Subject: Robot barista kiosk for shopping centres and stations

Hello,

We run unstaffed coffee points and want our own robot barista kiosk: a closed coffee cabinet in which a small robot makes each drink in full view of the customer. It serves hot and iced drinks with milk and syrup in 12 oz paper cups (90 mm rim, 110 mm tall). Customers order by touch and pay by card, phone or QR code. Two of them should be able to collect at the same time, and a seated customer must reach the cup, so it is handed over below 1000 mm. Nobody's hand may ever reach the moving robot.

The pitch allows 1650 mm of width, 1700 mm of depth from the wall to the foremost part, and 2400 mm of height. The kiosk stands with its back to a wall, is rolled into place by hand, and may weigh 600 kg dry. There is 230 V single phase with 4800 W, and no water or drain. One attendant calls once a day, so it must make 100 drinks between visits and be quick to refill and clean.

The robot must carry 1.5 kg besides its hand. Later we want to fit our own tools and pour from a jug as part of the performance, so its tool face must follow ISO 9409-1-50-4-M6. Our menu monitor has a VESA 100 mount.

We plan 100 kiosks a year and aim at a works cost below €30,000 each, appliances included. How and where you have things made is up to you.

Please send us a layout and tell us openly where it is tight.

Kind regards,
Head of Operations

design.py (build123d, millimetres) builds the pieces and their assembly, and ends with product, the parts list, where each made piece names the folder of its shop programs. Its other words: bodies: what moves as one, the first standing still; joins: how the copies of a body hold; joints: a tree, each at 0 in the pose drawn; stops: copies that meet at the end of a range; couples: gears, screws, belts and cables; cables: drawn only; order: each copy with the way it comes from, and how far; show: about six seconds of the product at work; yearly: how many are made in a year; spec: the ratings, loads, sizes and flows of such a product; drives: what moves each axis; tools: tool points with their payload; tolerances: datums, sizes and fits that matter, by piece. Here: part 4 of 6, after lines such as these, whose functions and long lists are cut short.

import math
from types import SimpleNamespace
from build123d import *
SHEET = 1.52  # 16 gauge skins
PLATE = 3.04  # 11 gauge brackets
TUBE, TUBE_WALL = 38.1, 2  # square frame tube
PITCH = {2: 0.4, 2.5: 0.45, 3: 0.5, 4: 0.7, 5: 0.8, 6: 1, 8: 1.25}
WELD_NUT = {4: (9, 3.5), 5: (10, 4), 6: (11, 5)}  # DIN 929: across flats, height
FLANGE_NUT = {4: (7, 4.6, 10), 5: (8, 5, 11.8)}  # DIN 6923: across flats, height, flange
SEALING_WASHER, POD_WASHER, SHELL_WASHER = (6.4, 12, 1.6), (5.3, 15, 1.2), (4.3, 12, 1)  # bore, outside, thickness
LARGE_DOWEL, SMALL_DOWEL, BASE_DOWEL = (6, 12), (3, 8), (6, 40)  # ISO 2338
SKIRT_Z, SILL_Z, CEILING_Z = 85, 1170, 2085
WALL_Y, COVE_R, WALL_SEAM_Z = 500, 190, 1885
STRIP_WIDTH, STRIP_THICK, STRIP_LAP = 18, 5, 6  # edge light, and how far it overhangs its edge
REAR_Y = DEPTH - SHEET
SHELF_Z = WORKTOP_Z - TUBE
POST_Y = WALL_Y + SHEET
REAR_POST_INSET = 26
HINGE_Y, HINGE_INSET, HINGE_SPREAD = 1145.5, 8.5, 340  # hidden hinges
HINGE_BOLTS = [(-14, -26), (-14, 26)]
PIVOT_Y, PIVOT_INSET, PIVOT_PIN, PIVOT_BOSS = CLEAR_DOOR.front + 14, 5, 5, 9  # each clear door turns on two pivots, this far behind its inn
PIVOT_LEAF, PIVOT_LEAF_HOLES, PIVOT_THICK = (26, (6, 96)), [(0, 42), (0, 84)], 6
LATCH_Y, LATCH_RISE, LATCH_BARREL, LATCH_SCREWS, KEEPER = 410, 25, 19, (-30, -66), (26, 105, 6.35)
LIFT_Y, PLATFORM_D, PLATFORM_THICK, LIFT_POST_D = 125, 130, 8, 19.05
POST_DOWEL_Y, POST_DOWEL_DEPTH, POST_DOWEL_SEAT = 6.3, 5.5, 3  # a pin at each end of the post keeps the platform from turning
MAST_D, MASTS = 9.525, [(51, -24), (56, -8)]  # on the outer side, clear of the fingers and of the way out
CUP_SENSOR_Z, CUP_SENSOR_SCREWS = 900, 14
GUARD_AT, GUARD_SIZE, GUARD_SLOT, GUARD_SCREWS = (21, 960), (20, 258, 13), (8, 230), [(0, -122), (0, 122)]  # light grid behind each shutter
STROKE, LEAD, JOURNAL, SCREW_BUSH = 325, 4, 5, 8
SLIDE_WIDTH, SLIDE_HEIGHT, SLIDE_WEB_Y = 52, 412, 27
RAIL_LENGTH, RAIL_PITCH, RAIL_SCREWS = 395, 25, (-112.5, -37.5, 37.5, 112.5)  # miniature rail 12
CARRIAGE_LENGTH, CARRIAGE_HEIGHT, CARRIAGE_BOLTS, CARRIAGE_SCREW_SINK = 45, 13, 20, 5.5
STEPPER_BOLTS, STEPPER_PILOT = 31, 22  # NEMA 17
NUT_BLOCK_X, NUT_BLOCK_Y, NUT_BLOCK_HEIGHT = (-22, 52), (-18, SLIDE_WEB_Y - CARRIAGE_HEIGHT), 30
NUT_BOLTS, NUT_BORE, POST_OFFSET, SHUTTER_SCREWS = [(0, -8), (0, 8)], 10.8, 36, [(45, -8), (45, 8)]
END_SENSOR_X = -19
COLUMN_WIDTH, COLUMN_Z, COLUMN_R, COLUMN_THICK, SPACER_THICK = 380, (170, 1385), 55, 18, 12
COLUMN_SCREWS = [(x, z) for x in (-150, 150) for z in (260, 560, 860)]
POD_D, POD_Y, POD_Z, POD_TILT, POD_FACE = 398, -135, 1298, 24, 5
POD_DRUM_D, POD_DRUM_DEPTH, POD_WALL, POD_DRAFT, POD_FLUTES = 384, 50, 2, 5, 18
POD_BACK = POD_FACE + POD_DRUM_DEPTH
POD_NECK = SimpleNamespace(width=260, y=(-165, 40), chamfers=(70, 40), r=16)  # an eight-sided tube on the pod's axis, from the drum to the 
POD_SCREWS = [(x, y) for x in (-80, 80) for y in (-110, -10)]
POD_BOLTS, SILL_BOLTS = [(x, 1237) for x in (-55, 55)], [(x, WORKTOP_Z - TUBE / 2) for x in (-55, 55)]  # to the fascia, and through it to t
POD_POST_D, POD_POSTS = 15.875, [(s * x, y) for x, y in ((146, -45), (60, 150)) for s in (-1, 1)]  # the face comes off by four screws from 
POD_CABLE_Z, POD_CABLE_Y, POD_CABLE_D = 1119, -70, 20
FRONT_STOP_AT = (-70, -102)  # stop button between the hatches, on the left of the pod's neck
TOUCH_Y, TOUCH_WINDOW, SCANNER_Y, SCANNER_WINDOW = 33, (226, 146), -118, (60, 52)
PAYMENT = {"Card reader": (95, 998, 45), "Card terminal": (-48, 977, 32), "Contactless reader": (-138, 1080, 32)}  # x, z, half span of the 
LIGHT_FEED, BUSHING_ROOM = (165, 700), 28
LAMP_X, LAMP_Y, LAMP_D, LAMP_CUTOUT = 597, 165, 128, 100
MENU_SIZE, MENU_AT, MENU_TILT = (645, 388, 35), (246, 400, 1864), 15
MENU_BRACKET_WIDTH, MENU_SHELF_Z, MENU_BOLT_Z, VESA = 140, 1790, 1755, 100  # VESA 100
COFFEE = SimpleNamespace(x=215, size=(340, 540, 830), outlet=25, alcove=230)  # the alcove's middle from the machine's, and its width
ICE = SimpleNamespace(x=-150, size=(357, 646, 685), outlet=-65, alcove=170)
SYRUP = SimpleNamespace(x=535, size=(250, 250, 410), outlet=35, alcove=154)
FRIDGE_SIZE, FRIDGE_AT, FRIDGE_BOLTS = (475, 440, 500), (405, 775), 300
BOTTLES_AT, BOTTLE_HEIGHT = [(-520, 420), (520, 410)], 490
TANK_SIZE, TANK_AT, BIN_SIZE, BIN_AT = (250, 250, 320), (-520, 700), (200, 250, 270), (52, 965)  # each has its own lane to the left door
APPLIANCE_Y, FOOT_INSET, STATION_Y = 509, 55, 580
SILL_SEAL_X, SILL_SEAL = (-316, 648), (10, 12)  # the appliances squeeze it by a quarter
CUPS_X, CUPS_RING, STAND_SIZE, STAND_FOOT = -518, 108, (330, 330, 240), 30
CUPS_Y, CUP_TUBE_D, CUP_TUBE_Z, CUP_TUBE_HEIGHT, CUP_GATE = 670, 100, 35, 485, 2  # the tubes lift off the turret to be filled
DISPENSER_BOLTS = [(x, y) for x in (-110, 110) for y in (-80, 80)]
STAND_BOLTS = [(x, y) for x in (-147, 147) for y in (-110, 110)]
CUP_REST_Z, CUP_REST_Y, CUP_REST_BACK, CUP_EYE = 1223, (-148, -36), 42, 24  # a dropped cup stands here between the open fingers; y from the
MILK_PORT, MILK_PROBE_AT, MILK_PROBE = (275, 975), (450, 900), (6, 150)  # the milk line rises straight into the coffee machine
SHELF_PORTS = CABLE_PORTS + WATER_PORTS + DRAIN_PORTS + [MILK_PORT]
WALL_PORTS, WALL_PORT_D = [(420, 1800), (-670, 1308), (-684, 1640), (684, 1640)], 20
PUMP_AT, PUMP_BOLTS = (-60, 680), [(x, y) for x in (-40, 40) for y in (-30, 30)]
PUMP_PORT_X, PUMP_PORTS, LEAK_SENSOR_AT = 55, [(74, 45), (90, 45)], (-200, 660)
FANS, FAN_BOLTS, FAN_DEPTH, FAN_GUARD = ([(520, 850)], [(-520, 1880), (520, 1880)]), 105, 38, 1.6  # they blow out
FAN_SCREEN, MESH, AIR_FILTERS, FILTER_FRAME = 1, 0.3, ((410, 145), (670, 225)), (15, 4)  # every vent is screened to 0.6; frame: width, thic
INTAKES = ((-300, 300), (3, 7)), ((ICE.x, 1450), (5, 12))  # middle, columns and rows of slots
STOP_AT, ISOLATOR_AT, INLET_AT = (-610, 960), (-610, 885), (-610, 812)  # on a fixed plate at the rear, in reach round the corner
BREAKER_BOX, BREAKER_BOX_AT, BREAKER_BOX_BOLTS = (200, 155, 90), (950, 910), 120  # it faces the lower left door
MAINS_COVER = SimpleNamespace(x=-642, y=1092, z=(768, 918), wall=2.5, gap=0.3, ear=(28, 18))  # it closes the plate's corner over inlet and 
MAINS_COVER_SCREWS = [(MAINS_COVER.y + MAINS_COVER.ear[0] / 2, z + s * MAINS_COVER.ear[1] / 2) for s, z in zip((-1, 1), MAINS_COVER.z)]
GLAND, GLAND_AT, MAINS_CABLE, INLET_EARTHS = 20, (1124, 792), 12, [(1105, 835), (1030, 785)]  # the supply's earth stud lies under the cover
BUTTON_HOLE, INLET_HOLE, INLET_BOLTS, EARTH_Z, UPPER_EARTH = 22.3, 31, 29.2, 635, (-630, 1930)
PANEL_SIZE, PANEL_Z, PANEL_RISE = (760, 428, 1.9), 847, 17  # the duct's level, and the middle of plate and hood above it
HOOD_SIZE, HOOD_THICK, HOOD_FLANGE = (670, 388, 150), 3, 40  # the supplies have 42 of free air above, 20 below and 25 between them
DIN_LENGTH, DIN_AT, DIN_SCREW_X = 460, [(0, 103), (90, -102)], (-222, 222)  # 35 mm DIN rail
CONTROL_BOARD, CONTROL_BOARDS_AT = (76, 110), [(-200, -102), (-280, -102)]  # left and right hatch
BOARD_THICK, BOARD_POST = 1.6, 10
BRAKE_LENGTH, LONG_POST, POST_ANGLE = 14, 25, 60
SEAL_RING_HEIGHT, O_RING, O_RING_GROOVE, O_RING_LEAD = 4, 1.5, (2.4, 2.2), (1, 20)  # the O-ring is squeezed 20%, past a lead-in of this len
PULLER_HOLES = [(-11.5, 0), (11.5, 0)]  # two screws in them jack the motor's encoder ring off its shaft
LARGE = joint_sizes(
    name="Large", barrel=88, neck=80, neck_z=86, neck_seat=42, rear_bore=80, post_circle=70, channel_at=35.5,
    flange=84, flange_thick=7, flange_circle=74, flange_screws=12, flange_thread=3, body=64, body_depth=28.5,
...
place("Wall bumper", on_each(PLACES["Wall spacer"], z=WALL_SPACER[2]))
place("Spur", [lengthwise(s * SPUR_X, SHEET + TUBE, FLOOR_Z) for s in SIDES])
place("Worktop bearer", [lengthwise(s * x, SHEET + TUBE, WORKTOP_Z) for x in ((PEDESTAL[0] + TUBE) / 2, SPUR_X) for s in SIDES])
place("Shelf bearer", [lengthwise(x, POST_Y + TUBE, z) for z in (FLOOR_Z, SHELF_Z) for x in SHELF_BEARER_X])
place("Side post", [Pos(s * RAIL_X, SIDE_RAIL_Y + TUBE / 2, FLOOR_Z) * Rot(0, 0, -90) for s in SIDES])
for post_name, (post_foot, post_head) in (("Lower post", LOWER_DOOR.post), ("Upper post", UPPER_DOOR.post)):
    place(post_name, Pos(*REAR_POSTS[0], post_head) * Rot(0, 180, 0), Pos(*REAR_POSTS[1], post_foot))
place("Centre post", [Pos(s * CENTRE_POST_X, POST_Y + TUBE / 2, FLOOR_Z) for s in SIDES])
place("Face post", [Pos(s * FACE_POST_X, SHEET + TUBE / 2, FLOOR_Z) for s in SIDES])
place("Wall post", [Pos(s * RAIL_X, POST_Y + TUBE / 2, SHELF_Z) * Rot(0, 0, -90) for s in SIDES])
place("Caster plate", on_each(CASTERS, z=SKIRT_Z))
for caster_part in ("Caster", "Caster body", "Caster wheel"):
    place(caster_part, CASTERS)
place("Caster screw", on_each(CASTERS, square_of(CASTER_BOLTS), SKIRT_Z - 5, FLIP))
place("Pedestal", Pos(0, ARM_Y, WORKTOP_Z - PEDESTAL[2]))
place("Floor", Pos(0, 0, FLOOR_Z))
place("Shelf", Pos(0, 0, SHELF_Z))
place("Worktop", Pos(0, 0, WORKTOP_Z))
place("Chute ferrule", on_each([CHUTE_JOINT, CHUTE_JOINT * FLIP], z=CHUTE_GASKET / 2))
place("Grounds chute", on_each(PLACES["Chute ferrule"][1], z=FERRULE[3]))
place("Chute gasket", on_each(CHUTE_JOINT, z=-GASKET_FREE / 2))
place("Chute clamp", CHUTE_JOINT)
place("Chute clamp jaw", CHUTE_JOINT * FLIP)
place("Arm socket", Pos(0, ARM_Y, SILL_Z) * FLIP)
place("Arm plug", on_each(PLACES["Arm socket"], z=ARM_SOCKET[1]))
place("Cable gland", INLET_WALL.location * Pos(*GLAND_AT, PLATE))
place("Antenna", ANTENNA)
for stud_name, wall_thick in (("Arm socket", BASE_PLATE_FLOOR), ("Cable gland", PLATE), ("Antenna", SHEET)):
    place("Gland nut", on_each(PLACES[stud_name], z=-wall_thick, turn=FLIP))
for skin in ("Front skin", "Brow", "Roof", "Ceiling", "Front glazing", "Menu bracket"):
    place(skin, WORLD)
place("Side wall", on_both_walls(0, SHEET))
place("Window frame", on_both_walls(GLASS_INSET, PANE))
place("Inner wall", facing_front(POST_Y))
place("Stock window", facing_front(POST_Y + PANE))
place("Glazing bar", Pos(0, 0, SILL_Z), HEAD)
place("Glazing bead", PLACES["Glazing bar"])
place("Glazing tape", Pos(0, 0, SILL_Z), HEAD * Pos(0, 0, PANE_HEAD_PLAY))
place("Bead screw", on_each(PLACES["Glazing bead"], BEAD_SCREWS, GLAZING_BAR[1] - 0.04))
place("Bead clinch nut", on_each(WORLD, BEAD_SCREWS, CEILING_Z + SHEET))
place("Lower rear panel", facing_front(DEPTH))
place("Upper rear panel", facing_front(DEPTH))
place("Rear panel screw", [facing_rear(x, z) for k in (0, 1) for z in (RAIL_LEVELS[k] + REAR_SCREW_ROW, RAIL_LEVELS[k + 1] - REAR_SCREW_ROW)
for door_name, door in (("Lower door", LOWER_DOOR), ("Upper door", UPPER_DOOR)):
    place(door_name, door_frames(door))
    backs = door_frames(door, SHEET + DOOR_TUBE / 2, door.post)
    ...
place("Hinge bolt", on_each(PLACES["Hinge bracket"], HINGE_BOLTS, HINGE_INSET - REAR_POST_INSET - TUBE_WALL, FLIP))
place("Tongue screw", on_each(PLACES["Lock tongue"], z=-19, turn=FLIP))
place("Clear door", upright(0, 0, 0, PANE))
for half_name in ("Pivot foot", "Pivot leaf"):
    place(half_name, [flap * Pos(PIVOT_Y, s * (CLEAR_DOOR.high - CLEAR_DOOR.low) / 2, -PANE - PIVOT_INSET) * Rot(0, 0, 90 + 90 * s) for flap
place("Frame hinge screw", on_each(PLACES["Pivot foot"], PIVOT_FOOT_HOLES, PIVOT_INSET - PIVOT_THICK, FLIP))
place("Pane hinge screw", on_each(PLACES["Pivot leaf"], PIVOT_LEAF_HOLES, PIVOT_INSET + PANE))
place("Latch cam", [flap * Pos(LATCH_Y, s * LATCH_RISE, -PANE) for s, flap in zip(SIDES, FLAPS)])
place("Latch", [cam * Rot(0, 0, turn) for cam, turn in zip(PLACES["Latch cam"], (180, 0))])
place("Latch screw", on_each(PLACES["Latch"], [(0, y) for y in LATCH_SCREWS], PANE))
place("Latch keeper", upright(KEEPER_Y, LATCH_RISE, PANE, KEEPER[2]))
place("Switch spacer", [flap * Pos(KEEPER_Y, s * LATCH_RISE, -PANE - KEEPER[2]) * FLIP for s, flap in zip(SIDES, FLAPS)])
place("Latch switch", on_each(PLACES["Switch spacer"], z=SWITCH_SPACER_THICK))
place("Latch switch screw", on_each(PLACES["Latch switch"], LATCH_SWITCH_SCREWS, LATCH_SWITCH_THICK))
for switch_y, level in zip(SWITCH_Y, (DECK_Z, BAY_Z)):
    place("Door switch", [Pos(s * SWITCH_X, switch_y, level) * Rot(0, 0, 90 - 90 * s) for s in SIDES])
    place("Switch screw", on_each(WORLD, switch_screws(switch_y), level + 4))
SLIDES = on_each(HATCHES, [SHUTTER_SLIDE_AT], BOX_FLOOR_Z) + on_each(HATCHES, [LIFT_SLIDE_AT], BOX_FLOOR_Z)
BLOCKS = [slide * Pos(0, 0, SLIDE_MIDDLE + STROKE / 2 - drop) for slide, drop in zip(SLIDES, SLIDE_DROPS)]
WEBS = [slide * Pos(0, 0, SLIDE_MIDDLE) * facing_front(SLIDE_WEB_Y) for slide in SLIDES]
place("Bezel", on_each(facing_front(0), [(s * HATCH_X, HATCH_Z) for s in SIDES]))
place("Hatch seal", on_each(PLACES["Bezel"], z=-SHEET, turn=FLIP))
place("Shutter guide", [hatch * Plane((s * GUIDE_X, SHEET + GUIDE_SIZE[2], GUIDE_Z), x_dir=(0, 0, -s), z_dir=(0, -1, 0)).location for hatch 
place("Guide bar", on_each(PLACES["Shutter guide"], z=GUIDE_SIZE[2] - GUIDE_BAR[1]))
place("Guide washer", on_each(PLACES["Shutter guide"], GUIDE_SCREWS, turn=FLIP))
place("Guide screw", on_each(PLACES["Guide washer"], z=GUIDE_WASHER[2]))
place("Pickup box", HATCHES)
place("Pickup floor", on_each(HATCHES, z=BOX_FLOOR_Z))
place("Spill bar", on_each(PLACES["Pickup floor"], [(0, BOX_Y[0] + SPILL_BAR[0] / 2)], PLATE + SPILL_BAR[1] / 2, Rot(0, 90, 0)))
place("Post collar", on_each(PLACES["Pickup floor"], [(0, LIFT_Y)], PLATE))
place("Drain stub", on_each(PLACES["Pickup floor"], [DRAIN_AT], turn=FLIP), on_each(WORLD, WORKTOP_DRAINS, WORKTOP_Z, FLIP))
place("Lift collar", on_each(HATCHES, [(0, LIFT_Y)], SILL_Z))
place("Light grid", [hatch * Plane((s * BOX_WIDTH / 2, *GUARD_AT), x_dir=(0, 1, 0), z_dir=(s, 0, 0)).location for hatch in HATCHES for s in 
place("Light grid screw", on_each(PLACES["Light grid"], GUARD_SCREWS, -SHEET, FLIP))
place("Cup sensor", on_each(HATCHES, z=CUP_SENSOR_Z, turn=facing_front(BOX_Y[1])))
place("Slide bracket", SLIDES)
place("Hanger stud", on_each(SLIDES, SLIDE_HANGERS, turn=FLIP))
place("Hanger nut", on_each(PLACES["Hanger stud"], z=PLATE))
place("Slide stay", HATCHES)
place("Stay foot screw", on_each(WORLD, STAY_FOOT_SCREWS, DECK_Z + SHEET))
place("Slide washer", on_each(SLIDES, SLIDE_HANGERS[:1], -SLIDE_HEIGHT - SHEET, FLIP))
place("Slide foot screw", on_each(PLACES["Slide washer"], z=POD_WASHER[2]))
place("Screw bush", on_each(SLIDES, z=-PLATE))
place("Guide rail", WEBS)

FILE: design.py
place("Rail screw", on_each(WEBS, [(0, z) for z in RAIL_SCREWS], 3.5))
place("End sensor", on_each(WEBS, [(END_SENSOR_X, z) for z in span(STROKE)]))
place("End sensor screw", on_each(PLACES["End sensor"], z=7))
place("Carriage", on_each(BLOCKS, turn=facing_front(SLIDE_WEB_Y)))
place("Nut block", BLOCKS)
place("Carriage screw", on_each(on_each(BLOCKS, turn=facing_front(NUT_BLOCK_Y[0] + CARRIAGE_SCREW_SINK)), square_of(CARRIAGE_BOLTS)))
place("Lead nut", on_each(BLOCKS, z=-NUT_BLOCK_HEIGHT / 2))
place("Lead nut screw", on_each(PLACES["Lead nut"], NUT_BOLTS, -3.5, FLIP))
place("Stepper", on_each(SLIDES, z=-SLIDE_HEIGHT))
place("Lead screw", on_each(SLIDES, z=-SLIDE_HEIGHT))
place("Stepper screw", on_each(SLIDES, square_of(STEPPER_BOLTS), PLATE - SLIDE_HEIGHT))
place("Shutter", on_each(BLOCKS[:2], turn=facing_front(NUT_BLOCK_Y[0])))
place("Safety edge", on_each(PLACES["Shutter"], [(POST_OFFSET, SHUTTER_TOP)]))
place("Shutter screw", on_each(on_each(BLOCKS[:2], turn=facing_front(NUT_BLOCK_Y[1])), SHUTTER_SCREWS, turn=FLIP))
place("Lift post", on_each(BLOCKS[2:], [(POST_OFFSET, 0)], NUT_BLOCK_HEIGHT / 2))
place("Lift post screw", on_each(PLACES["Lift post"], z=-NUT_BLOCK_HEIGHT, turn=FLIP))
place("Post dowel", [post * Pos(0, POST_DOWEL_Y, z) for post in PLACES["Lift post"] for z in (POST_DOWEL_DEPTH - SMALL_DOWEL[1], LIFT_POST_LENGTH - POST_DOWEL_DEPTH)])
place("Lift platform", [post * Pos(0, 0, LIFT_POST_LENGTH) * Rot(0, 0, turn) for post, turn in zip(PLACES["Lift post"], (180, 0))])
place("Lift mast", on_each(PLACES["Lift platform"], MASTS, PLATFORM_THICK))
place("Mast screw", on_each(PLACES["Lift platform"], MASTS, turn=FLIP))
place("Lift lid", on_each(PLACES["Lift platform"], z=PLATFORM_THICK + MAST_LENGTH))
place("Lid screw", on_each(PLACES["Lift lid"], MASTS, PLATE))
place("Platform screw", on_each(PLACES["Lift platform"], z=PLATFORM_THICK - 0.08))
place("Cup", PLACES["Lift platform"][0] * Pos(0, 0, PLATFORM_THICK))

place("Column spacer", facing_front(0))
place("Column light", facing_front(0))
place("Column fascia", facing_front(-SPACER_THICK))
place("Column trim", facing_front(-SPACER_THICK))
place("Column screw", on_each(facing_front(SHEET), COLUMN_SCREWS, turn=FLIP))
for device, (device_x, device_z, _) in PAYMENT.items():
    place(device, FASCIA.location * Pos(device_x, device_z))
place("Reader ring", PLACES["Contactless reader"])
place("Reader pad", PLACES["Contactless reader"])
place("Payment screw", on_each(facing_front(SHEET), PAYMENT_SCREWS, turn=FLIP))
place("Pod mount", FASCIA.location)
for face_name in ("Pod neck", "Pod plate", "Pod face", "Screen frame", "Scanner wedge"):
    place(face_name, POD)
place("Pod shell", POD * Pos(0, 0, -POD_FACE) * Rot(0, 180, 0))
place("Pod shell washer", on_each(POD, POD_SCREWS, POD_WALL - POD_BACK))
place("Pod shell screw", on_each(PLACES["Pod shell washer"], z=SHELL_WASHER[2]))
place("Pod plate nut", on_each(POD, POD_SCREWS, -POD_BACK - PLATE, FLIP))
place("Pod post", on_each(POD, POD_POSTS, POD_WALL - POD_BACK))
place("Pod face screw", on_each(POD, POD_POSTS, -POD_BACK - PLATE, FLIP))
place("Pod neck nut", on_each(FASCIA.location, POD_BOLTS + SILL_BOLTS, PLATE))
place("Pod grommet", FASCIA.location * Pos(0, POD_CABLE_Z))
place("Pod washer", on_each(facing_front(-SPACER_THICK), POD_BOLTS, turn=FLIP))
place("Pod bolt", on_each(PLACES["Pod washer"], z=POD_WASHER[2]))
place("Sill bolt", on_each(facing_front(SHEET + TUBE_WALL), SILL_BOLTS, turn=FLIP))
place("Touch screen", POD * Pos(0, TOUCH_Y))
place("Touch picture", POD * Pos(0, TOUCH_Y))
place("Scanner", POD * Pos(0, SCANNER_Y))

place("Brow light", Pos(0, 0, CEILING_Z - STRIP_LAP))
place("Sill light", [Pos(0, 0, SILL_Z + STRIP_LAP - STRIP_WIDTH / 2) * Rot(0, turn, 0) for turn in (180, 0)])
place("Side light", on_both_walls(-STRIP_THICK, STRIP_THICK))
place("Niche light", facing_front(WALL_Y))
place("Downlight", [Pos(s * LAMP_X, LAMP_Y, CEILING_Z) * FLIP for s in SIDES])
place("Downlight lens", PLACES["Downlight"])
place("Menu screen", MENU)
place("Menu picture", MENU * Pos(MENU_SHIFT, 0))
place("VESA screw", on_each(MENU, square_of(VESA), -MENU_SIZE[2] - PLATE, FLIP))
place("Menu bracket screw", on_each(facing_front(POST_Y), MENU_BOLTS, turn=FLIP))
place("Bracket nut", on_each(facing_front(WALL_Y - PLATE), MENU_BOLTS))

for appliance_name, appliance in (("Coffee machine", COFFEE), ("Ice maker", ICE), ("Syrup dispenser", SYRUP)):
    place(appliance_name, Pos(appliance.x, APPLIANCE_Y, BAY_Z))
place("Coffee machine trim", PLACES["Coffee machine"])
place("Cup grid", Pos(COFFEE.x + COFFEE.outlet, STATION_Y, SILL_Z))
place("Drip tray", [Pos(station.x + station.outlet, STATION_Y, SILL_Z) for station in (ICE, SYRUP)])
place("Dispenser stand", Pos(CUPS_X, CUPS_Y, BAY_Z))
place("Cup rest", Pos(CUPS_X, CUPS_Y, CUP_REST_Z))
place("Cup sensor", on_each(PLACES["Cup rest"], z=CUP_EYE, turn=facing_front(CUP_REST_Y[1] + SHEET)))
place("Cup sensor screw", on_each(PLACES["Cup sensor"], [(s * CUP_SENSOR_SCREWS, 0) for s in SIDES], SHEET))
place("Cup dispenser", Pos(CUPS_X, CUPS_Y, BAY_Z + STAND_SIZE[2]))
place("Dispenser screw", on_each(PLACES["Cup dispenser"], DISPENSER_BOLTS, -PLATE, FLIP))
place("Cup tube", on_each(PLACES["Cup dispenser"], CUP_TUBES, CUP_TUBE_Z))
place("Cup stack", on_each(PLACES["Cup tube"], z=CUP_GATE))
place("Cup tube lid", on_each(PLACES["Cup tube"], z=CUP_TUBE_HEIGHT))
place("Sill seal", facing_rear(sum(SILL_SEAL_X) / 2, SILL_Z - SILL_SEAL[1] / 2, POST_Y))
place("Bracket nut", on_each(PLACES["Dispenser stand"], STAND_BOLTS, PLATE))
place("Sealing washer", on_each(WORLD, SHELF_BOLTS, SHELF_Z, FLIP))
place("Shelf screw", on_each(PLACES["Sealing washer"], z=SEALING_WASHER[2]))
place("Shelf grommet", on_each(WORLD, SHELF_PORTS, SHELF_Z))
place("Wall grommet", [facing_rear(*port, WALL_Y) for port in WALL_PORTS], on_each(facing_front(SHEET), [(0, POD_CABLE_Z), LIGHT_FEED]))
place("Payment grommet", on_each(facing_front(SHEET), [p[:2] for p in PAYMENT.values()]))
place("Refrigerator", Pos(*FRIDGE_AT, DECK_Z))
place("Milk probe", Pos(*MILK_PROBE_AT, DECK_Z + FRIDGE_SIZE[2]))
place("Refrigerator screw", on_each(PLACES["Refrigerator"], square_of(FRIDGE_BOLTS), -SHEET, FLIP))
place("Water bottle", on_each(WORLD, BOTTLES_AT, DECK_Z))
place("Suction cap", on_each(PLACES["Water bottle"], z=BOTTLE_HEIGHT))
place("Waste tank", Pos(*TANK_AT, DECK_Z))
place("Bin sled", Pos(0, BIN_AT[1], DECK_Z))
place("Grounds bin", Pos(*BIN_AT, DECK_Z + SHEET))
place("Leak sensor", Pos(*LEAK_SENSOR_AT, DECK_Z))
place("Pump", Pos(*PUMP_AT, DECK_Z))
place("Pump screw", on_each(PLACES["Pump"], PUMP_BOLTS, 4))

place("Fan screen", on_each(facing_front(REAR_Y), FANS[0] + FANS[1]))
place("Fan", on_each(PLACES["Fan screen"], z=FAN_SCREEN))
for filter_name, (intake_at, _) in zip(("Lower air filter", "Upper air filter"), INTAKES):
    place(filter_name, facing_rear(*intake_at))
place("Inlet plate", WORLD)
place("Stop button", facing_rear(*STOP_AT, REAR_Y), POD * Pos(-POD_NECK.width / 2, *FRONT_STOP_AT) * Rot(0, -90, 0))
place("Isolator", facing_rear(*ISOLATOR_AT, REAR_Y))
place("Isolator block", PLACES["Isolator"])
place("Mains inlet", facing_rear(*INLET_AT, REAR_Y))
place("Inlet screw", on_each(PLACES["Mains inlet"], square_of(INLET_BOLTS), 3))
place("Earth stud", on_each(INLET_WALL.location, INLET_EARTHS, turn=FLIP), on_each(facing_front(REAR_Y), [(INLET_AT[0], EARTH_Z), UPPER_EARTH]))
place("Mains cover", WORLD)
place("Mains cover screw", on_each(INLET_WALL.location, MAINS_COVER_SCREWS, -MAINS_COVER.wall, FLIP))
place("Button nut", on_each(facing_front(REAR_Y - PLATE), [STOP_AT, ISOLATOR_AT]), on_each(PLACES["Stop button"][1], z=-SHEET, turn=FLIP))
place("Breaker box", BREAKER_WALL.location)
place("Breaker flap", BREAKER_WALL.location)
place("Breaker box screw", on_each(BREAKER_WALL.location, square_of(BREAKER_BOX_BOLTS), -PLATE, FLIP))
PANEL = facing_rear(0, PANEL_Z, POST_Y + TUBE + PANEL_SIZE[2])
place("Electrical plate", PANEL)
place("Electrical plate screw", on_each(PANEL, PANEL_SCREWS))
place("Electrical hood", PANEL)
place("Hood roof", PANEL * facing_front(PANEL_RISE + HOOD_SIZE[1] / 2))
place("Hood floor", PANEL * facing_front(PANEL_RISE + HOOD_THICK - HOOD_SIZE[1] / 2))
place("Hood seal", PANEL * Pos(0, PANEL_RISE + (HOOD_SIZE[1] - HOOD_THICK) / 2))
place("Hood screw", on_each(PANEL, HOOD_SCREWS, HOOD_THICK))
place("Fan", PANEL * HOOD_FAN.location)
place("Fan guard", on_each(PLACES["Fan"], z=FAN_DEPTH))
place("Fan screw", on_each(PLACES["Fan screen"], square_of(FAN_BOLTS), -SHEET, FLIP), on_each(PLACES["Fan"][-1], square_of(FAN_BOLTS), -HOOD_THICK, FLIP))
place("Panel nut", on_each(PLACES["Fan guard"], square_of(FAN_BOLTS), FAN_GUARD), on_each(facing_front(REAR_Y - PLATE), square_of(INLET_BOLTS, *INLET_AT)))
place("Rail clinch nut", on_each(PANEL, DIN_SCREWS + DUCT_SCREWS, -PANEL_SIZE[2], FLIP))
place("Post clinch nut", on_each(PANEL, BOARD_POSTS, -PANEL_SIZE[2], FLIP))
place("DIN rail", on_each(PANEL, DIN_AT))
place("Wiring duct", PANEL)
place("DIN screw", on_each(PANEL, DIN_SCREWS + DUCT_SCREWS, 1))
place("Hatch board post", on_each(PANEL, BOARD_POSTS))
place("Hatch board", on_each(PANEL, CONTROL_BOARDS_AT, BOARD_POST))
place("Hatch board screw", on_each(PANEL, BOARD_POSTS, BOARD_POST + BOARD_THICK))
DIN_UNITS = {  # rail, place along it, size, what it is, grams
    "Supply terminals": (0, -203, (24, 60, 45), "shrouded terminal blocks 230 V 2.5 mm2, live, neutral and earth", 45),
    "Router": (0, -168, (36, 110, 90), "4G router with antenna socket and eight Ethernet ports 24 V 7 W", 300),
    "Logic supply": (0, -85, (85, 125, 128), "DIN rail power supply 230 V to 24 V 480 W, 20 A", 1500),
    "Arm supply": (0, 25, (85, 125, 128), "DIN rail power supply 230 V to 48 V 480 W, 10 A, 15 A for 3 s", 1500),
    "Drive contactor": (0, 120, (45, 80, 90), "contactor, 2 poles 20 A DC with mirror contact, coil 24 V", 450),
    "Second contactor": (0, 180, (45, 80, 90), "contactor, 2 poles 20 A DC with mirror contact, coil 24 V, second channel", 450),
    "Safety relay": (1, 195, (45, 100, 112), "configurable two-channel safety relay 24 V, 32 inputs, four timed relay outputs 6 A, six safe transistor outputs", 330),
    "PLC": (1, 105, (130, 90, 75), "PLC 24 V 6 W, 24 inputs, a Pt100 input, 16 outputs, four pulse axes 100 kHz, three RS-232, Ethernet", 450),
    "Pump relay": (1, 31, (12, 80, 75), "interface relay, coil 24 V, contact 6 A", 40),
    "Terminal row": (1, -8, (62, 60, 45), "three-level terminal blocks 4 mm2, with earth terminals and fuse terminals 2 A and 4 A", 150),
    "Arm controller": (1, -131, (180, 128, 47), "robot motion controller 24 V 20 W with CAN, 48 V brake chopper and three outputs fused at 8 A", 1100),
}
for unit_name, (unit_rail, unit_x, *_) in DIN_UNITS.items():
    place(unit_name, PLACES["DIN rail"][unit_rail] * Pos(unit_x, 0, 7.5))

def arm_frames(pose):
    """For each of the six joints, where its case lies and where its output lies."""
    turns = [Rot(0, 0, angle) for angle in pose.values()]
    foot = Pos(0, ARM_Y, BASE_Z)
    cases, outputs = [foot * BASE_JOINT], [foot * BASE_JOINT * turns[0] * Rot(0, 0, 90)]
    outputs.append(outputs[0] * neck_joint(LARGE))
    cases.append(outputs[1] * turns[1])
    cases.append(cases[1] * ELBOW_IN_UPPER_ARM)
    outputs.append(cases[1] * Pos(UPPER_ARM, 0, 0) * turns[2])
    for socket, turn in zip((ELBOW_IN_FOREARM, neck_joint(SMALL, WRIST_NECK), neck_joint(SMALL)), turns[3:]):
        cases.append(outputs[-1] * socket.inverse())
        outputs.append(cases[-1] * turn)
    return cases, outputs


CASES, OUTPUTS = arm_frames(POSE)
SIZES = (LARGE,) * 3 + (SMALL,) * 3
for size, case, output in zip(SIZES, CASES, OUTPUTS):
    for part_name in ("reducer case", "wave generator", "stator", "rotor", "rotor shaft", "end shield", "seal ring"):
        place(f"{size.name} {part_name}", case)
    for part_name in ("reducer output", "output hub", "cable tube"):
        place(f"{size.name} {part_name}", output)
    place(f"{size.name} O-ring", case * Pos(0, 0, O_RING / 2 + 0.2 - O_RING_GROOVE[1]))
    place(f"{size.name} flange screw", on_each(case, flange_holes(size), size.flange_thick))
    place(f"{size.name} rotor screw", on_each(case, ring_of(size.input_circle, size.input_screws), size.input_z - size.input_grip, FLIP))
    place(f"{size.name} hub screw", on_each(output, ring_of(size.output_circle, size.output_screws), size.hub_top - 4))
    place(f"{size.name} brake", on_each(case, z=size.brake_z, turn=FLIP))
    place(f"{size.name} driver board", on_each(case, z=size.board_z, turn=FLIP))
    place("Tail bearing inner", on_each(case, z=size.bearing_z, turn=FLIP))
    place("Tail bearing outer", on_each(case, z=size.bearing_z, turn=FLIP))
    place(f"{size.name} brake disc", on_each(case, z=size.brake_z, turn=FLIP))
    place("Brake screw", on_each(case, brake_holes(size), size.brake_z - BRAKE_LENGTH + 3, FLIP))
    place("Motor encoder ring", on_each(case, z=size.tail_z, turn=FLIP))
    place("Output encoder ring", on_each(output, z=size.tube_z))
    place("Tube bush", on_each(case, z=size.tail_z))
    place(f"{size.name} hub dowel", on_each(output, size.dowel_at, size.hub_top - size.dowel[1] / 2))
    place("Long post", on_each(case, post_holes(size), size.post_z, FLIP))
    place("Board screw", on_each(case, post_holes(size), size.board_z - BOARD_THICK, FLIP))
NECKS = {0: ("Long neck screw", LARGE.barrel), 1: ("Large neck screw", LARGE.neck), 3: ("Wrist neck screw", SMALL.barrel),
         4: ("Small neck screw", SMALL.neck), 5: ("Flange neck screw", TOOL_FLANGE)}
for axis_number, (screw_name, neck) in NECKS.items():
    place(screw_name, [p.location * Pos(0, 0, neck / 2 - RADIAL_SINK) for p in radial_planes(SIZES[axis_number], OUTPUTS[axis_number])])
place("Elbow screw", on_each(OUTPUTS[2], ELBOW_SCREWS, LARGE.hub_top + ELBOW_FLOOR))
place("Base plate", Pos(0, ARM_Y, SILL_Z))
place("Base plate screw", on_each(PLACES["Base plate"], square_of(BASE_PLATE_BOLTS), BASE_PLATE_THICK - 9))
place("Arm base", Pos(0, ARM_Y, BASE_Z))
place("Base dowel", on_each(PLACES["Arm base"], BASE_DOWELS, BASE_DOWEL_RISE - BASE_DOWEL[1]))
place("Arm base screw", on_each(PLACES["Base plate"], ring_of(BASE_BOLT_CIRCLE, 4), 8, FLIP))
place("Shoulder housing", OUTPUTS[0])
place("Shoulder cap", OUTPUTS[0] * SHOULDER_CAP)
place("Cover screw", on_each(PLACES["Shoulder cap"], SHOULDER_CAP_SCREWS, SHOULDER_CAP_SEAT))
for link_name, cover_name, joints in (("Upper arm", "Upper arm cover", CASES[1:2]), ("Forearm", "Forearm cover", CASES[3:4]),
                                      ("Wrist neck housing", "Wrist cap", CASES[4:5]), ("Wrist housing", "Wrist cap", CASES[5:])):
    place(link_name, joints)
    place(cover_name, joints)
TOOL = OUTPUTS[5] * Pos(0, 0, TOOL_Z)
JAWS = [TOOL, TOOL * Rot(0, 0, 180)]
place("Tool flange", OUTPUTS[5])
place("Tool dowel", on_each(TOOL, TOOL_DOWEL_AT, -TOOL_DOWEL_DEPTH))
place("Gripper", TOOL)
place("Gripper pinion", TOOL)
place("Gripper screw", on_each(TOOL, TOOL_BOLTS, 8))
place("Gripper jaw", JAWS)
place("Finger", on_each(JAWS, turn=facing_front(FINGER_THICK / 2)))
place("Finger pad", PLACES["Finger"])
place("Finger screw", on_each(PLACES["Finger"], [(JAW_X, z) for z in JAW_SCREW_Z], FINGER_THICK))

SCREWS = {  # every metric screw of the arm, the slides and the locks is set with medium thread locker
    "Caster screw": ("ISO4762", 8, 16), "Rear panel screw": ("TAPPING", 4.2, 13), "Frame hinge screw": ("ISO7380", 4, 10),
    "Pane hinge screw": ("ISO7380", 4, 10), "Latch screw": ("ISO7380", 4, 10), "Switch screw": ("TAPPING", 4.2, 9.5),
    "Latch switch screw": ("ISO7380", 4, 30), "Cup sensor screw": ("ISO7380", 3, 8), "Light grid screw": ("ISO7380", 3, 8), "Rail screw": ("ISO4762", 3, 8),
    "End sensor screw": ("ISO4762", 3, 10), "Carriage screw": ("ISO4762", 3, 30), "Lead nut screw": ("ISO4762", 3, 10),
    "Stepper screw": ("ISO4762", 3, 8), "Shutter screw": ("ISO4762", 3, 35), "Lift post screw": ("ISO4762", 6, 40),
    "Platform screw": ("ISO10642", 6, 20), "Column screw": ("TAPPING", 4.2, 25), "Payment screw": ("ISO4762", 4, 40),
    "Pod shell screw": ("ISO7380", 4, 12), "Pod face screw": ("ISO7380", 4, 16), "Pod bolt": ("ISO7380", 5, 30), "Sill bolt": ("ISO4762", 5, 45),
    "Hinge bolt": ("ISO4762", 5, 8), "Tongue screw": ("ISO7380", 5, 8), "Mains cover screw": ("ISO7380", 4, 8),
    "VESA screw": ("ISO7380", 4, 10), "Menu bracket screw": ("ISO4762", 6, 12), "Dispenser screw": ("ISO4762", 6, 16),
    "Shelf screw": ("ISO4762", 6, 12), "Refrigerator screw": ("ISO4762", 6, 12), "Pump screw": ("TAPPING", 4.2, 9.5),
    "Fan screw": ("ISO4762", 4, 50), "Inlet screw": ("ISO7380", 4, 12), "Hood screw": ("TAPPING", 4.2, 13),
    "Electrical plate screw": ("TAPPING", 4.2, 13), "DIN screw": ("ISO7380", 4, 6), "Hatch board screw": ("ISO4762", 3, 6),
    "Large flange screw": ("ISO4762", 3, 12), "Small flange screw": ("ISO4762", 2.5, 10), "Large rotor screw": ("ISO4762", 3, 25),
    "Small rotor screw": ("ISO4762", 2, 6), "Large hub screw": ("ISO4762", 3, 12), "Small hub screw": ("ISO4762", 3, 10),
    "Brake screw": ("ISO4762", 2.5, 16), "Long neck screw": ("ISO10642", 5, 20), "Large neck screw": ("ISO10642", 5, 16),
    "Small neck screw": ("ISO10642", 3, 10), "Flange neck screw": ("ISO10642", 3, 12), "Base plate screw": ("ISO4762", 8, 25),
    "Arm base screw": ("ISO4762", 6, 25), "Cover screw": ("ISO4762", 2.5, 6), "Board screw": ("ISO4762", 2.5, 6), "Elbow screw": ("ISO4762", 4, 16),
    "Wrist neck screw": ("ISO10642", 3, 14), "Gripper screw": ("ISO4762", 6, 16), "Finger screw": ("ISO7380", 3, 10), "Bead screw": ("ISO10642", 3, 20),
    "Stay foot screw": ("TAPPING", 4.2, 9.5), "Slide foot screw": ("ISO4762", 5, 8), "Mast screw": ("ISO7380", 4, 16),
    "Lid screw": ("ISO7380", 4, 12), "Breaker box screw": ("ISO7380", 4, 10), "Guide screw": ("ISO7380", 4, 8),
}


def placed(name, piece):
    return [spot * piece for spot in PLACES[name]]


def screws(name):
    return placed(name, make_screw(*SCREWS[name]))


# ---- The pieces
STEEL, SHEET_STEEL, STAINLESS, ALUMINIUM = "mild steel S235", "steel DC01", "stainless steel 304", "aluminium 6061-T6"
CHARCOAL, WHITE, PALE_BLUE, CYAN = "#343536 paint", "white paint", "#a9cfe6 paint", "#22f2e8 plastic"
MADE = [
    (STEEL, CHARCOAL, ["Side rail", "Top side rail", "Cross rail", "Rear rail", "Front rail", "Sill rail", "Worktop rail", "Spur", "Worktop bearer", "Shelf bearer",
                       "Side post", "Lower post", "Centre post", "Face post", "Upper post", "Wall post", "Caster plate", "Pedestal", "Window frame", "Latch keeper",
                       "Glazing bar", "Menu bracket", "Dispenser stand", "Lower door rail", "Upper door rail", "Door stiffener", "Glazing bead", "Inlet plate",
                       "Wall spacer", "Guide bar"]),
    (SHEET_STEEL, CHARCOAL, ["Floor", "Shelf", "Front skin", "Brow", "Side wall", "Roof", "Ceiling", "Inner wall", "Lower rear panel", "Upper rear panel",
                             "Lower door", "Upper door", "Tube cap", "Cup rest"]),
    (SHEET_STEEL, "black paint", ["Shutter", "Pod plate", "Pod neck", "Pod mount"]),
    (STEEL, "zinc steel", ["Slide bracket"]),
    ("galvanised steel DX51D", "zinc steel", ["Electrical plate", "Slide stay"]),
    ("PC V0", "clear", ["Electrical hood", "Hood roof", "Hood floor"]),
    ("ABS V0", "light grey plastic", ["Mains cover"]),
    (STAINLESS, "stainless steel", ["Worktop", "Pickup box", "Pickup floor", "Spill bar", "Post collar", "Drain stub", "Grounds chute", "Cup grid",
                                    "Lift lid", "Lift collar", "Large cable tube", "Small cable tube"]),
    ("acrylic", "clear", ["Front glazing", "Clear door", "Stock window"]),
    ("acrylic", "white plastic", ["Bezel"]),
    ("acrylic", "black plastic", ["Pod face", "Pod post", "Screen frame"]),
    ("PA12", "black paint", ["Scanner wedge"]),
    ("ABS", "black plastic", ["Pod shell"]),
    ("plywood", "walnut", ["Column fascia", "Column spacer"]),
    ("aluminium 5052-H32", "aluminium", ["Column trim", "Bin sled"]),
    (ALUMINIUM, WHITE, ["Base plate", "Arm base"]),
    ("aluminium A356", WHITE, ["Shoulder housing", "Upper arm", "Forearm", "Wrist neck housing", "Wrist housing"]),
    ("PA12", PALE_BLUE, ["Shoulder cap", "Upper arm cover", "Forearm cover", "Wrist cap"]),
    (ALUMINIUM, "aluminium", ["Nut block", "Lift post", "Lift mast", "Tool flange"]
     + [f"{j.name} {part}" for j in (LARGE, SMALL) for part in ("output hub", "rotor shaft", "end shield")]),
    ("acetal (POM)", "white plastic", ["Large seal ring", "Small seal ring"]),
    ("acetal (POM)", "black plastic", ["Lift platform", "Switch spacer", "Shutter guide"]),
    (ALUMINIUM, "black paint", ["Finger"]),
    ("rubber EPDM", "black rubber", ["Finger pad"]),
    ("FR4", "green", ["Large driver board", "Small driver board", "Hatch board"]),
]


def threads(d, points, z0, z1, on=Plane.XY, male=False, pitch=None):
    return [{"male": male, "d": d, "pitch": pitch or PITCH[d], "from": on.from_local_coords((x, y, z0)), "to": on.from_local_coords((x, y, z1))} for x, y in points]


def unit(sold_as, material, finish, grams, holes=None, **more):
    return {"bought": sold_as, "material": material, "finish": finish, "grams": grams, **({"threads": holes} if holes else {}), **more}


def nut(sold_as, d, sizes):
    return unit(sold_as, STEEL, "zinc steel", {4: 1.3, 5: 2, 6: 3}[d], threads(d, CENTRE, 0, sizes[d][1]))


PIECES = {name: {"folder": name.lower().replace(" ", "_"), "material": material, "finish": finish} for material, finish, names in MADE for name in names}
PIECES |= {name: {"bought": f"{kind} {'' if kind == 'TAPPING' else 'M'}{d}x{length}"} for name, (kind, d, length) in SCREWS.items()}
DOWELS = {"Tool dowel": LARGE_DOWEL, "Large hub dowel": LARGE_DOWEL, "Small hub dowel": SMALL_DOWEL, "Post dowel": SMALL_DOWEL, "Base dowel": BASE_DOWEL}
PIECES |= {name: {"bought": f"ISO2338 {d}x{length}"} for name, (d, length) in DOWELS.items()}
PIECES |= {name: unit(sold_as, "PC", "light grey plastic", grams) for name, (*_, sold_as, grams) in DIN_UNITS.items()}
CASTER = "levelling swivel caster, wheel 50, plate 73 x 73, 250 kg"
HINGE, PIVOT = "concealed cabinet hinge 70, weld-on leaf, screw-on bracket", "inside pivot hinge for glass doors, leaf 26 x 90, black"
LOCK, LATCH = "snap-in flush cam lock 32 x 95 with key", "glass door cam lock 30 x 105 with key, inside knob and steel cam cranked by 10"
RAIL = "profile rail and carriage miniature 12, long, 395 long, with end stops, 3.72 kN"
STEPPER = "NEMA 17 linear stepper 24 V 1.2 A with lead screw Tr8 x 4, its end turned to 5, and flanged nut, plug-in"
GRIPPER = "electric parallel gripper, servo with spring-applied brake, rack and pinion, 48 V 15 W, stroke 45, 20 N, CAN"
LAMP, MENU_SCREEN = "LED downlight 24 V 7 W, cut-out 100", "27 inch signage monitor with network player 24 V 30 W, VESA 100"
TOUCH_SCREEN, READER = "10.1 inch touch panel computer 24 V 12 W, 256 x 170 x 34", "contactless payment reader 24 V 2 W"
ISOLATOR = "main switch 230 V 32 A, 2 poles, 22 mm hole"
STRIP = "self-adhesive LED neon strip 24 V 6 W/m, cut to length"
COFFEE_MACHINE = "built-in bean-to-cup coffee machine 230 V 2900 W with thermostat and thermal fuse, side service door, slide-off hoppers, 540 x 340 x 830"
CUP_DISPENSER = "cup dispenser 24 V 15 W, turret with five lift-off tubes, 250 cups"
BREAKERS = "consumer unit 230 V IP65 with flap and glands: 25 A 30 mA residual current breaker with overcurrent trip, busbar, five circuit breakers C16 and C6, current-sensing priority relay 16 A with 8 A contact"
LARGE_WASHER = unit("large washer 5.3 x 15 x 1.2, ISO 7093", "steel", "zinc steel", 1.5)
TRI_CLAMP, ARM_CONNECTOR = "hinged clamp 3 inch with wing nut, ISO 2852", "keyed circular connector M23, 12 poles, 8 A"
PIECES |= {
    "Caster": unit(CASTER, "steel", "black paint", 260), "Caster body": unit(CASTER, "aluminium", "black paint", 380),
    "Caster wheel": unit(CASTER, "PA6", "black plastic", 55),
    "Hinge bracket": unit(HINGE, STEEL, CHARCOAL, 130, threads(5, HINGE_BOLTS, HINGE_INSET - REAR_POST_INSET, HINGE_INSET - REAR_POST_INSET + 7)), "Hinge leaf": unit(HINGE, STEEL, CHARCOAL, 45),
    "Door lock": unit(LOCK, "zinc", "chrome", 130), "Lock barrel": unit(LOCK, "zinc", "chrome", 22, threads(5, CENTRE, -18.9, -9)),
    "Lock tongue": unit(LOCK, "steel", "zinc steel", 25),
    "Pivot foot": unit(PIVOT, "steel", "black paint", 42),
    "Pivot leaf": unit(PIVOT, "steel", "black paint", 112, threads(4, PIVOT_LEAF_HOLES, PIVOT_INSET, PIVOT_INSET - PIVOT_THICK)),
    "Latch": unit(LATCH, "zinc", "black paint", 130, threads(4, [(0, y) for y in LATCH_SCREWS], 0, -KEEPER[2])),
    "Latch cam": unit(LATCH, "steel", "chrome", 130),
    "Door switch": unit("inductive safety door switch 24 V, two channels, flush, range 8", "PBT", "dark grey plastic", 50),
    "Latch switch": unit("flat inductive safety switch 24 V, two channels, range 4", "PBT", "black plastic", 20),
    "Light grid": unit("one bar of a slim safety light grid 24 V, field 230, resolution 14, IP67 with gasket", "aluminium", "black paint", 110, threads(3, GUARD_SCREWS, 0, 8)),
    "Safety edge": unit("self-adhesive miniature safety edge switch 24 V, 4.5 x 20, 262 long, with 8k2 end resistor", "rubber EPDM", "black rubber", 25),
    "Hatch seal": unit("self-adhesive flocked wiper strip 8 x 2.2, cut to length", "rubber EPDM", "black rubber", 15),
    "Glazing tape": unit("self-adhesive sponge glazing channel for 8 mm panes, cut to length", "foam", "black rubber", 25),
    "Sill seal": unit("self-adhesive closed-cell EPDM foam strip 12 x 10", "foam", "black rubber", 20),
    "Hood seal": unit("self-adhesive closed-cell EPDM foam strip 10 x 3", "foam", "black rubber", 4),
    "Leak sensor": unit("self-adhesive water leak sensor 24 V", "ABS", "white plastic", 15),
    "Breaker box": unit(BREAKERS, "PC V0", "light grey plastic", 1570, threads(4, square_of(BREAKER_BOX_BOLTS), 0, 9)), "Breaker flap": unit(BREAKERS, "PC V0", "clear", 55),
    "Screw bush": unit("flanged sintered bronze bush 5 x 8 x 4.5", "sintered bronze", "bronze", 2),
    "Hanger stud": unit("weld stud M5 x 10, ISO 13918 PT, A2", STAINLESS, "stainless steel", 2, threads(5, CENTRE, 2, 10, male=True)),
    "Hanger nut": nut("serrated flange nut M5, class 8, zinc plated, DIN 6923", 5, FLANGE_NUT),
    "Panel nut": nut("serrated flange nut M4, class 8, zinc plated", 4, FLANGE_NUT),
    "Pod plate nut": nut("weld nut M4", 4, WELD_NUT), "Pod neck nut": nut("weld nut M5", 5, WELD_NUT), "Bracket nut": nut("weld nut M6", 6, WELD_NUT),
    "Rail clinch nut": {"bought": "CLINCH M4"}, "Post clinch nut": {"bought": "CLINCH M3"}, "Bead clinch nut": {"bought": "CLINCH M3"},
    "Sealing washer": {"bought": "NYLON M6"}, "Pod washer": LARGE_WASHER, "Slide washer": LARGE_WASHER,
    "Guide rail": unit(RAIL, "bearing steel", "bright steel", 255),
    "Carriage": unit(RAIL, "bearing steel", "bright steel", 54, threads(3, square_of(CARRIAGE_BOLTS), CARRIAGE_HEIGHT, CARRIAGE_HEIGHT - 4)),
    "Stepper": unit(STEPPER, "steel", "black paint", 300, threads(3, square_of(STEPPER_BOLTS), 0, -6)),
    "Lead screw": unit(STEPPER, "stainless steel", "bright steel", 210), "Lead nut": unit(STEPPER, "brass", "brass", 12),
    "End sensor": unit("inductive safety limit sensor 24 V, two channels, range 4, 8 x 24", "PBT", "black plastic", 8),

    "Cup sensor": unit("diffuse light sensor 24 V", "PBT", "black plastic", 20, threads(3, [(s * CUP_SENSOR_SCREWS, 0) for s in SIDES], 0, -8)),
    "Brow light": unit(STRIP + ", brow", "PVC", CYAN, 190), "Sill light": unit(STRIP + ", sill", "PVC", CYAN, 70),
    "Side light": unit(STRIP + ", side", "PVC", CYAN, 160), "Column light": unit(STRIP + ", column", "PVC", CYAN, 520),
    "Niche light": unit(STRIP + ", white", "PVC", "white plastic", 70),
    "Downlight": unit(LAMP, "PC", "light grey plastic", 150), "Downlight lens": unit(LAMP, "PC", "white plastic", 30),
    "Menu screen": unit(MENU_SCREEN, "ABS", "black plastic", 3400, threads(4, square_of(VESA), -MENU_SIZE[2], 9 - MENU_SIZE[2])),
    "Menu picture": unit(MENU_SCREEN, "glass", "#e9e6e2 plastic", 600),
    "Touch screen": unit(TOUCH_SCREEN, "ABS", "black plastic", 800), "Touch picture": unit(TOUCH_SCREEN, "glass", "#e9e6e2 plastic", 85),
    "Scanner": unit("QR code scanner module, USB, 5 V 2 W", "ABS", "white plastic", 110),
    "Card reader": unit("card reader 24 V 2 W", "ABS", "light grey plastic", 130, threads(4, payment_holes("Card reader"), 0, 10)),
    "Card terminal": unit("unattended payment terminal 24 V 5 W", "ABS", "black plastic", 300, threads(4, payment_holes("Card terminal"), 0, 10)),
    "Contactless reader": unit(READER, "ABS", "black plastic", 70, threads(4, payment_holes("Contactless reader"), 0, 10)),
    "Reader ring": unit(READER, "ABS", "chrome", 17), "Reader pad": unit(READER, "PC", "grey plastic", 8),
    "Coffee machine": unit(COFFEE_MACHINE, "steel", "#232325 paint", 47980, threads(6, feet_of(COFFEE), 0, 14)),
    "Coffee machine trim": unit(COFFEE_MACHINE, "aluminium", "chrome", 20),
    "Ice maker": unit("ice maker 230 V 430 W, 646 x 357 x 685", "steel", "#555c5c paint", 50200, threads(6, feet_of(ICE), 0, 14)),
    "Syrup dispenser": unit("syrup dispenser 230 V 600 W with thermostat and thermal fuse, heater on its own live core, 250 x 250 x 410", "steel", "#2c2c2e paint", 5800, threads(6, feet_of(SYRUP), 0, 14)),
    "Cup dispenser": unit(CUP_DISPENSER, "ABS", "dark grey plastic", 2750, threads(6, DISPENSER_BOLTS, 0, 14)),
    "Cup tube": unit(CUP_DISPENSER, "ABS", "dark grey plastic", 450),
    "Cup stack": unit("sleeve of 50 paper cups 12 oz", "card", "#d9b382 paint", 550, prop=True),
    "Cup": unit("paper cup 12 oz", "card", "#d9b382 paint", 11, prop=True),
    "Refrigerator": unit("milk refrigerator 230 V 80 W, 20 L, with probe port and rinse valve, 475 x 440 x 500",
                         "steel", "black paint", 16000, threads(6, square_of(FRIDGE_BOLTS), 0, 14)),
    "Water bottle": unit("water bottle 18.9 L, empty", "PET", "#8fc3e8 plastic", 750),
    "Suction cap": unit("bottle cap with suction lance, foot valve, air filter and empty switch 24 V", "PP", "white plastic", 120),
    "Waste tank": unit("waste water tank 18 L with self-closing hose couplings and float switch 24 V", "PP", "grey plastic", 1050),
    "Grounds bin": unit("bin 12 L", "PP", "#b8692a plastic", 700),
    "Pump": unit("diaphragm water pump 24 V 30 W for drinking water, 3 L/min, pressure switch 4 bar, G3/8", "PP", "black plastic", 900),
    "Shelf grommet": unit("snap bushing 50", "PA6", "black plastic", 4), "Wall grommet": unit("snap bushing 20", "PA6", "black plastic", 2),
    "Pod grommet": unit("snap bushing 20 for 3 mm sheet", "PA6", "black plastic", 2), "Payment grommet": unit("snap bushing 30", "PA6", "black plastic", 3),
    "Fan": unit("axial fan 120 x 120 x 38, 24 V 7 W, 185 m3/h", "PBT", "black plastic", 250), "Fan guard": unit("finger guard for fan 120", "PA6", "black plastic", 13),
    "Stop button": unit("emergency stop button 22 mm, 40 mm head, one-piece, 2 NC", "PA6", "red plastic", 60, threads(22, CENTRE, 0, -12, male=True, pitch=1)),
    "Isolator": unit(ISOLATOR, "PA6", "yellow plastic", 60, threads(22, CENTRE, 0, -12, male=True, pitch=1)),
    "Isolator block": unit(ISOLATOR, "PA6", "grey plastic", 110),
    "Mains inlet": unit("locking panel mains inlet 230 V 32 A, two poles and earth, flange 39", "PA6", "black plastic", 25),
    "Stay stud": unit("weld-on stud M6 with wire eye, lock washer and nut", "steel", "zinc steel", 9),
    "Earth stud": unit("weld-on earth stud M6 with ring lugs, lock washer and nut", "steel", "copper", 9),
    "Button nut": unit("panel nut M22 x 1", "PA6", "black plastic", 3, threads(22, CENTRE, 0, 6, pitch=1)),
    "Cable gland": unit("cable gland M20 x 1.5 with strain relief, nylon", "PA6", "black plastic", 9, threads(GLAND, CENTRE, 0, -9, male=True, pitch=1.5)),
    "Gland nut": unit("lock nut M20 x 1.5", "PA6", "black plastic", 2, threads(GLAND, CENTRE, 0, 5, pitch=1.5)),
    "Antenna": unit("4G puck antenna 60 x 15 with gasket, stud M20 and coax lead", "ABS", "black plastic", 70, threads(GLAND, CENTRE, 0, -12, male=True, pitch=1.5)),
    "Arm socket": unit(ARM_CONNECTOR + ", panel socket", "zinc", "nickel", 55,
                       threads(GLAND, CENTRE, 0, -12, male=True, pitch=1.5) + threads(ARM_SOCKET[0], CENTRE, ARM_SOCKET[1], sum(ARM_SOCKET[1:]), male=True, pitch=1)),
    "Arm plug": unit(ARM_CONNECTOR + ", cable plug", "zinc", "nickel", 95, threads(ARM_SOCKET[0], CENTRE, 0, ARM_SOCKET[2], pitch=1)),
    "Fan screen": unit("insect screen 120 x 120, stainless 30 mesh", "aluminium", "aluminium", 16),
    "Wall bumper": unit("ribbed end plug for square tube 25.4 x 2", "HDPE", "black plastic", 9),
    "Lower air filter": unit("washable air filter, 30 mesh, in a magnet frame 410 x 145", "flexible ferrite magnet", "black plastic", 230),
    "Upper air filter": unit("washable air filter, 30 mesh, in a magnet frame 670 x 225", "flexible ferrite magnet", "black plastic", 390),
    "Cup tube lid": unit("dust lid for cup tube 100", "PP", "dark grey plastic", 22),
    "Drip tray": unit("lift-out drip tray 130 x 110 x 22", "PP", "black plastic", 35),
    "Milk probe": unit("Pt100 temperature probe 6 x 150", STAINLESS, "stainless steel", 50),
    "Chute ferrule": unit("weld ferrule 3 inch, ISO 2852", STAINLESS, "stainless steel", 145),
    "Chute gasket": unit("clamp gasket 3 inch, ISO 2852", "silicone", "white rubber", 5),
    "Chute clamp": unit(TRI_CLAMP, STAINLESS, "stainless steel", 210), "Chute clamp jaw": unit(TRI_CLAMP, STAINLESS, "stainless steel", 170),
    "Guide washer": {"bought": "ISO7089 M4"},
    "Pod shell washer": unit("large washer 4.3 x 12 x 1, ISO 7093", "steel", "zinc steel", 0.8),
    "DIN rail": unit("DIN rail 35 x 7.5, 460 long", "steel", "zinc steel", 165), "Wiring duct": unit("slotted wiring duct 40 x 40", "PVC", "grey plastic", 110),
    "Hatch board post": unit("male-female hexagon standoff M3 x 10 + 6", "brass", "brass", 2, threads(3, CENTRE, 0, -6, male=True) + threads(3, CENTRE, BOARD_POST, BOARD_POST - 6)),
    "Long post": unit("male-female hexagon standoff M2.5 x 25 + 8", "brass", "brass", 4.5, threads(2.5, CENTRE, 0, -8, male=True) + threads(2.5, CENTRE, LONG_POST, LONG_POST - 6)),
    "Tail bearing inner": {"bought": "BEARING 6802"}, "Tail bearing outer": {"bought": "BEARING 6802"},
    "Motor encoder ring": unit("magnetic encoder ring 36 on bond-on hub, 20 poles, bonded NdFeB 0.65 T", "steel", "dark grey plastic", 24, threads(2.5, PULLER_HOLES, 0, -2.5)),
    "Output encoder ring": unit("magnetic encoder ring 24 on bond-on hub, one pole pair", "steel", "dark grey plastic", 6),
    "Tube bush": unit("oiled sintered bronze bush 10 x 12 x 6", "sintered bronze", "bronze", 1.4),
    "Gripper": unit(GRIPPER, "aluminium", "black paint", 340), "Gripper pinion": unit(GRIPPER, "steel", "bright steel", 38),
    "Gripper jaw": unit(GRIPPER, "steel", "blackened steel", 30, threads(3, [(JAW_X, z) for z in JAW_SCREW_Z], -FINGER_THICK / 2, -FINGER_THICK / 2 - JAW_CHEEK, FRONT)),
}
# Each brake slips below the peak torque of its reducer: at 60 N m in the large joints, at 10 in the small ones.
# A large joint is rated at the 51 N m that its reducer bears on average; its motor gives 56, and the 31 only sets the reducer's life.
for size, reducer, motor, brake, grams in (
        (LARGE, "17, high-torque type, 100 to 1, 51 N m continuous (31 at 2000 rpm), 70 peak, bore 19", "60 x 18, bore 33, 0.8 N m",
         "with light springs, 0.6 N m, 24 V 7 W", (680, 200, 120, 210, 68, 170)),
        (SMALL, "11, 100 to 1, 5 N m, bore 14", "40 x 8, bore 17, 0.1 N m", "with light springs, 0.1 N m, 24 V 4 W", (280, 85, 40, 60, 17, 80))):
    reducer, motor, brake = f"strain wave reducer, hollow unit {reducer}", f"frameless torque motor {motor}", f"thin spring-applied brake {brake}, bore 15"
    PIECES |= {
        f"{size.name} reducer case": unit(reducer, "alloy steel", "grey steel", grams[0]),
        f"{size.name} reducer output": unit(reducer, "bearing steel", "bright steel", grams[1],
                                            threads(3, ring_of(size.output_circle, size.output_screws), size.output_z, size.output_z - 4.5)),
        f"{size.name} wave generator": unit(reducer, "alloy steel", "bright steel", grams[2],
                                            threads(size.input_thread, ring_of(size.input_circle, size.input_screws), size.input_z, size.input_z + 4.5)),
        f"{size.name} stator": unit(motor, "laminated silicon steel", "copper", grams[3]),
        f"{size.name} rotor": unit(motor, "steel ring with neodymium magnets", "nickel", grams[4]),
        f"{size.name} brake": unit(brake, "steel", "blackened steel", grams[5]),
        f"{size.name} brake disc": unit(brake, "steel", "bright steel", 9),
        f"{size.name} O-ring": {"bought": f"ORING {size.body}x{O_RING}"},
    }


# ---- Bodies, joins and the order of assembly, written together step by step
UP, DOWN, FORE, AFT = (0, 0, 1), (0, 0, -1), (0, -1, 0), (0, 1, 0)
BODIES, JOINS, JOINTS, STOPS, COUPLES, DRIVES = {"cabinet": []}, [], [], [], [], []


def every(name):
    return [f"{name}-{k + 1}" for k in range(len(PLACES[name]))]


def share(name, k, of):
    """The copies that belong to the k-th of several like units."""
    count = len(PLACES[name]) // of
    return every(name)[k * count:(k + 1) * count]


def frame_of(copy):
    name, _, number = copy.rpartition("-")
    return Plane(PLACES[name][int(number) - 1])


def put(copies, way=None, travel=40, path=None, **joins):
    """One step. Without a way, copies come in along their own z, as screws do; joins name what each is fixed to."""
    copies = [copies] if isinstance(copies, str) else copies
    for kind, others in joins.items():
        JOINS.extend([copy, other, kind] for copy in copies for other in ([others] if isinstance(others, str) else others))
    return {"put": copies, "path": path} if path else {"put": copies, "from": frame_of(copies[0]).z_dir if way is None else way, "travel": travel}


def group(name, steps, way=None, travel=200, path=None):
    return [{"group": name, "steps": steps}, put("@" + name, way, travel, path)]


def joint(name, kind, on, frame, body, **more):
    BODIES.setdefault(name, []).extend(body)
    JOINTS.append({"name": name, "type": kind, "on": on, "moves": name, "at": frame.origin, "axis": frame.z_dir, **more})


DOOR_EARTHS = [every("Earth stud")[k:k + 2] for k in range(0, 8, 2)]
FRAME_EARTHS, PANEL_EARTHS = every("Earth stud")[8:10], every("Earth stud")[10:]
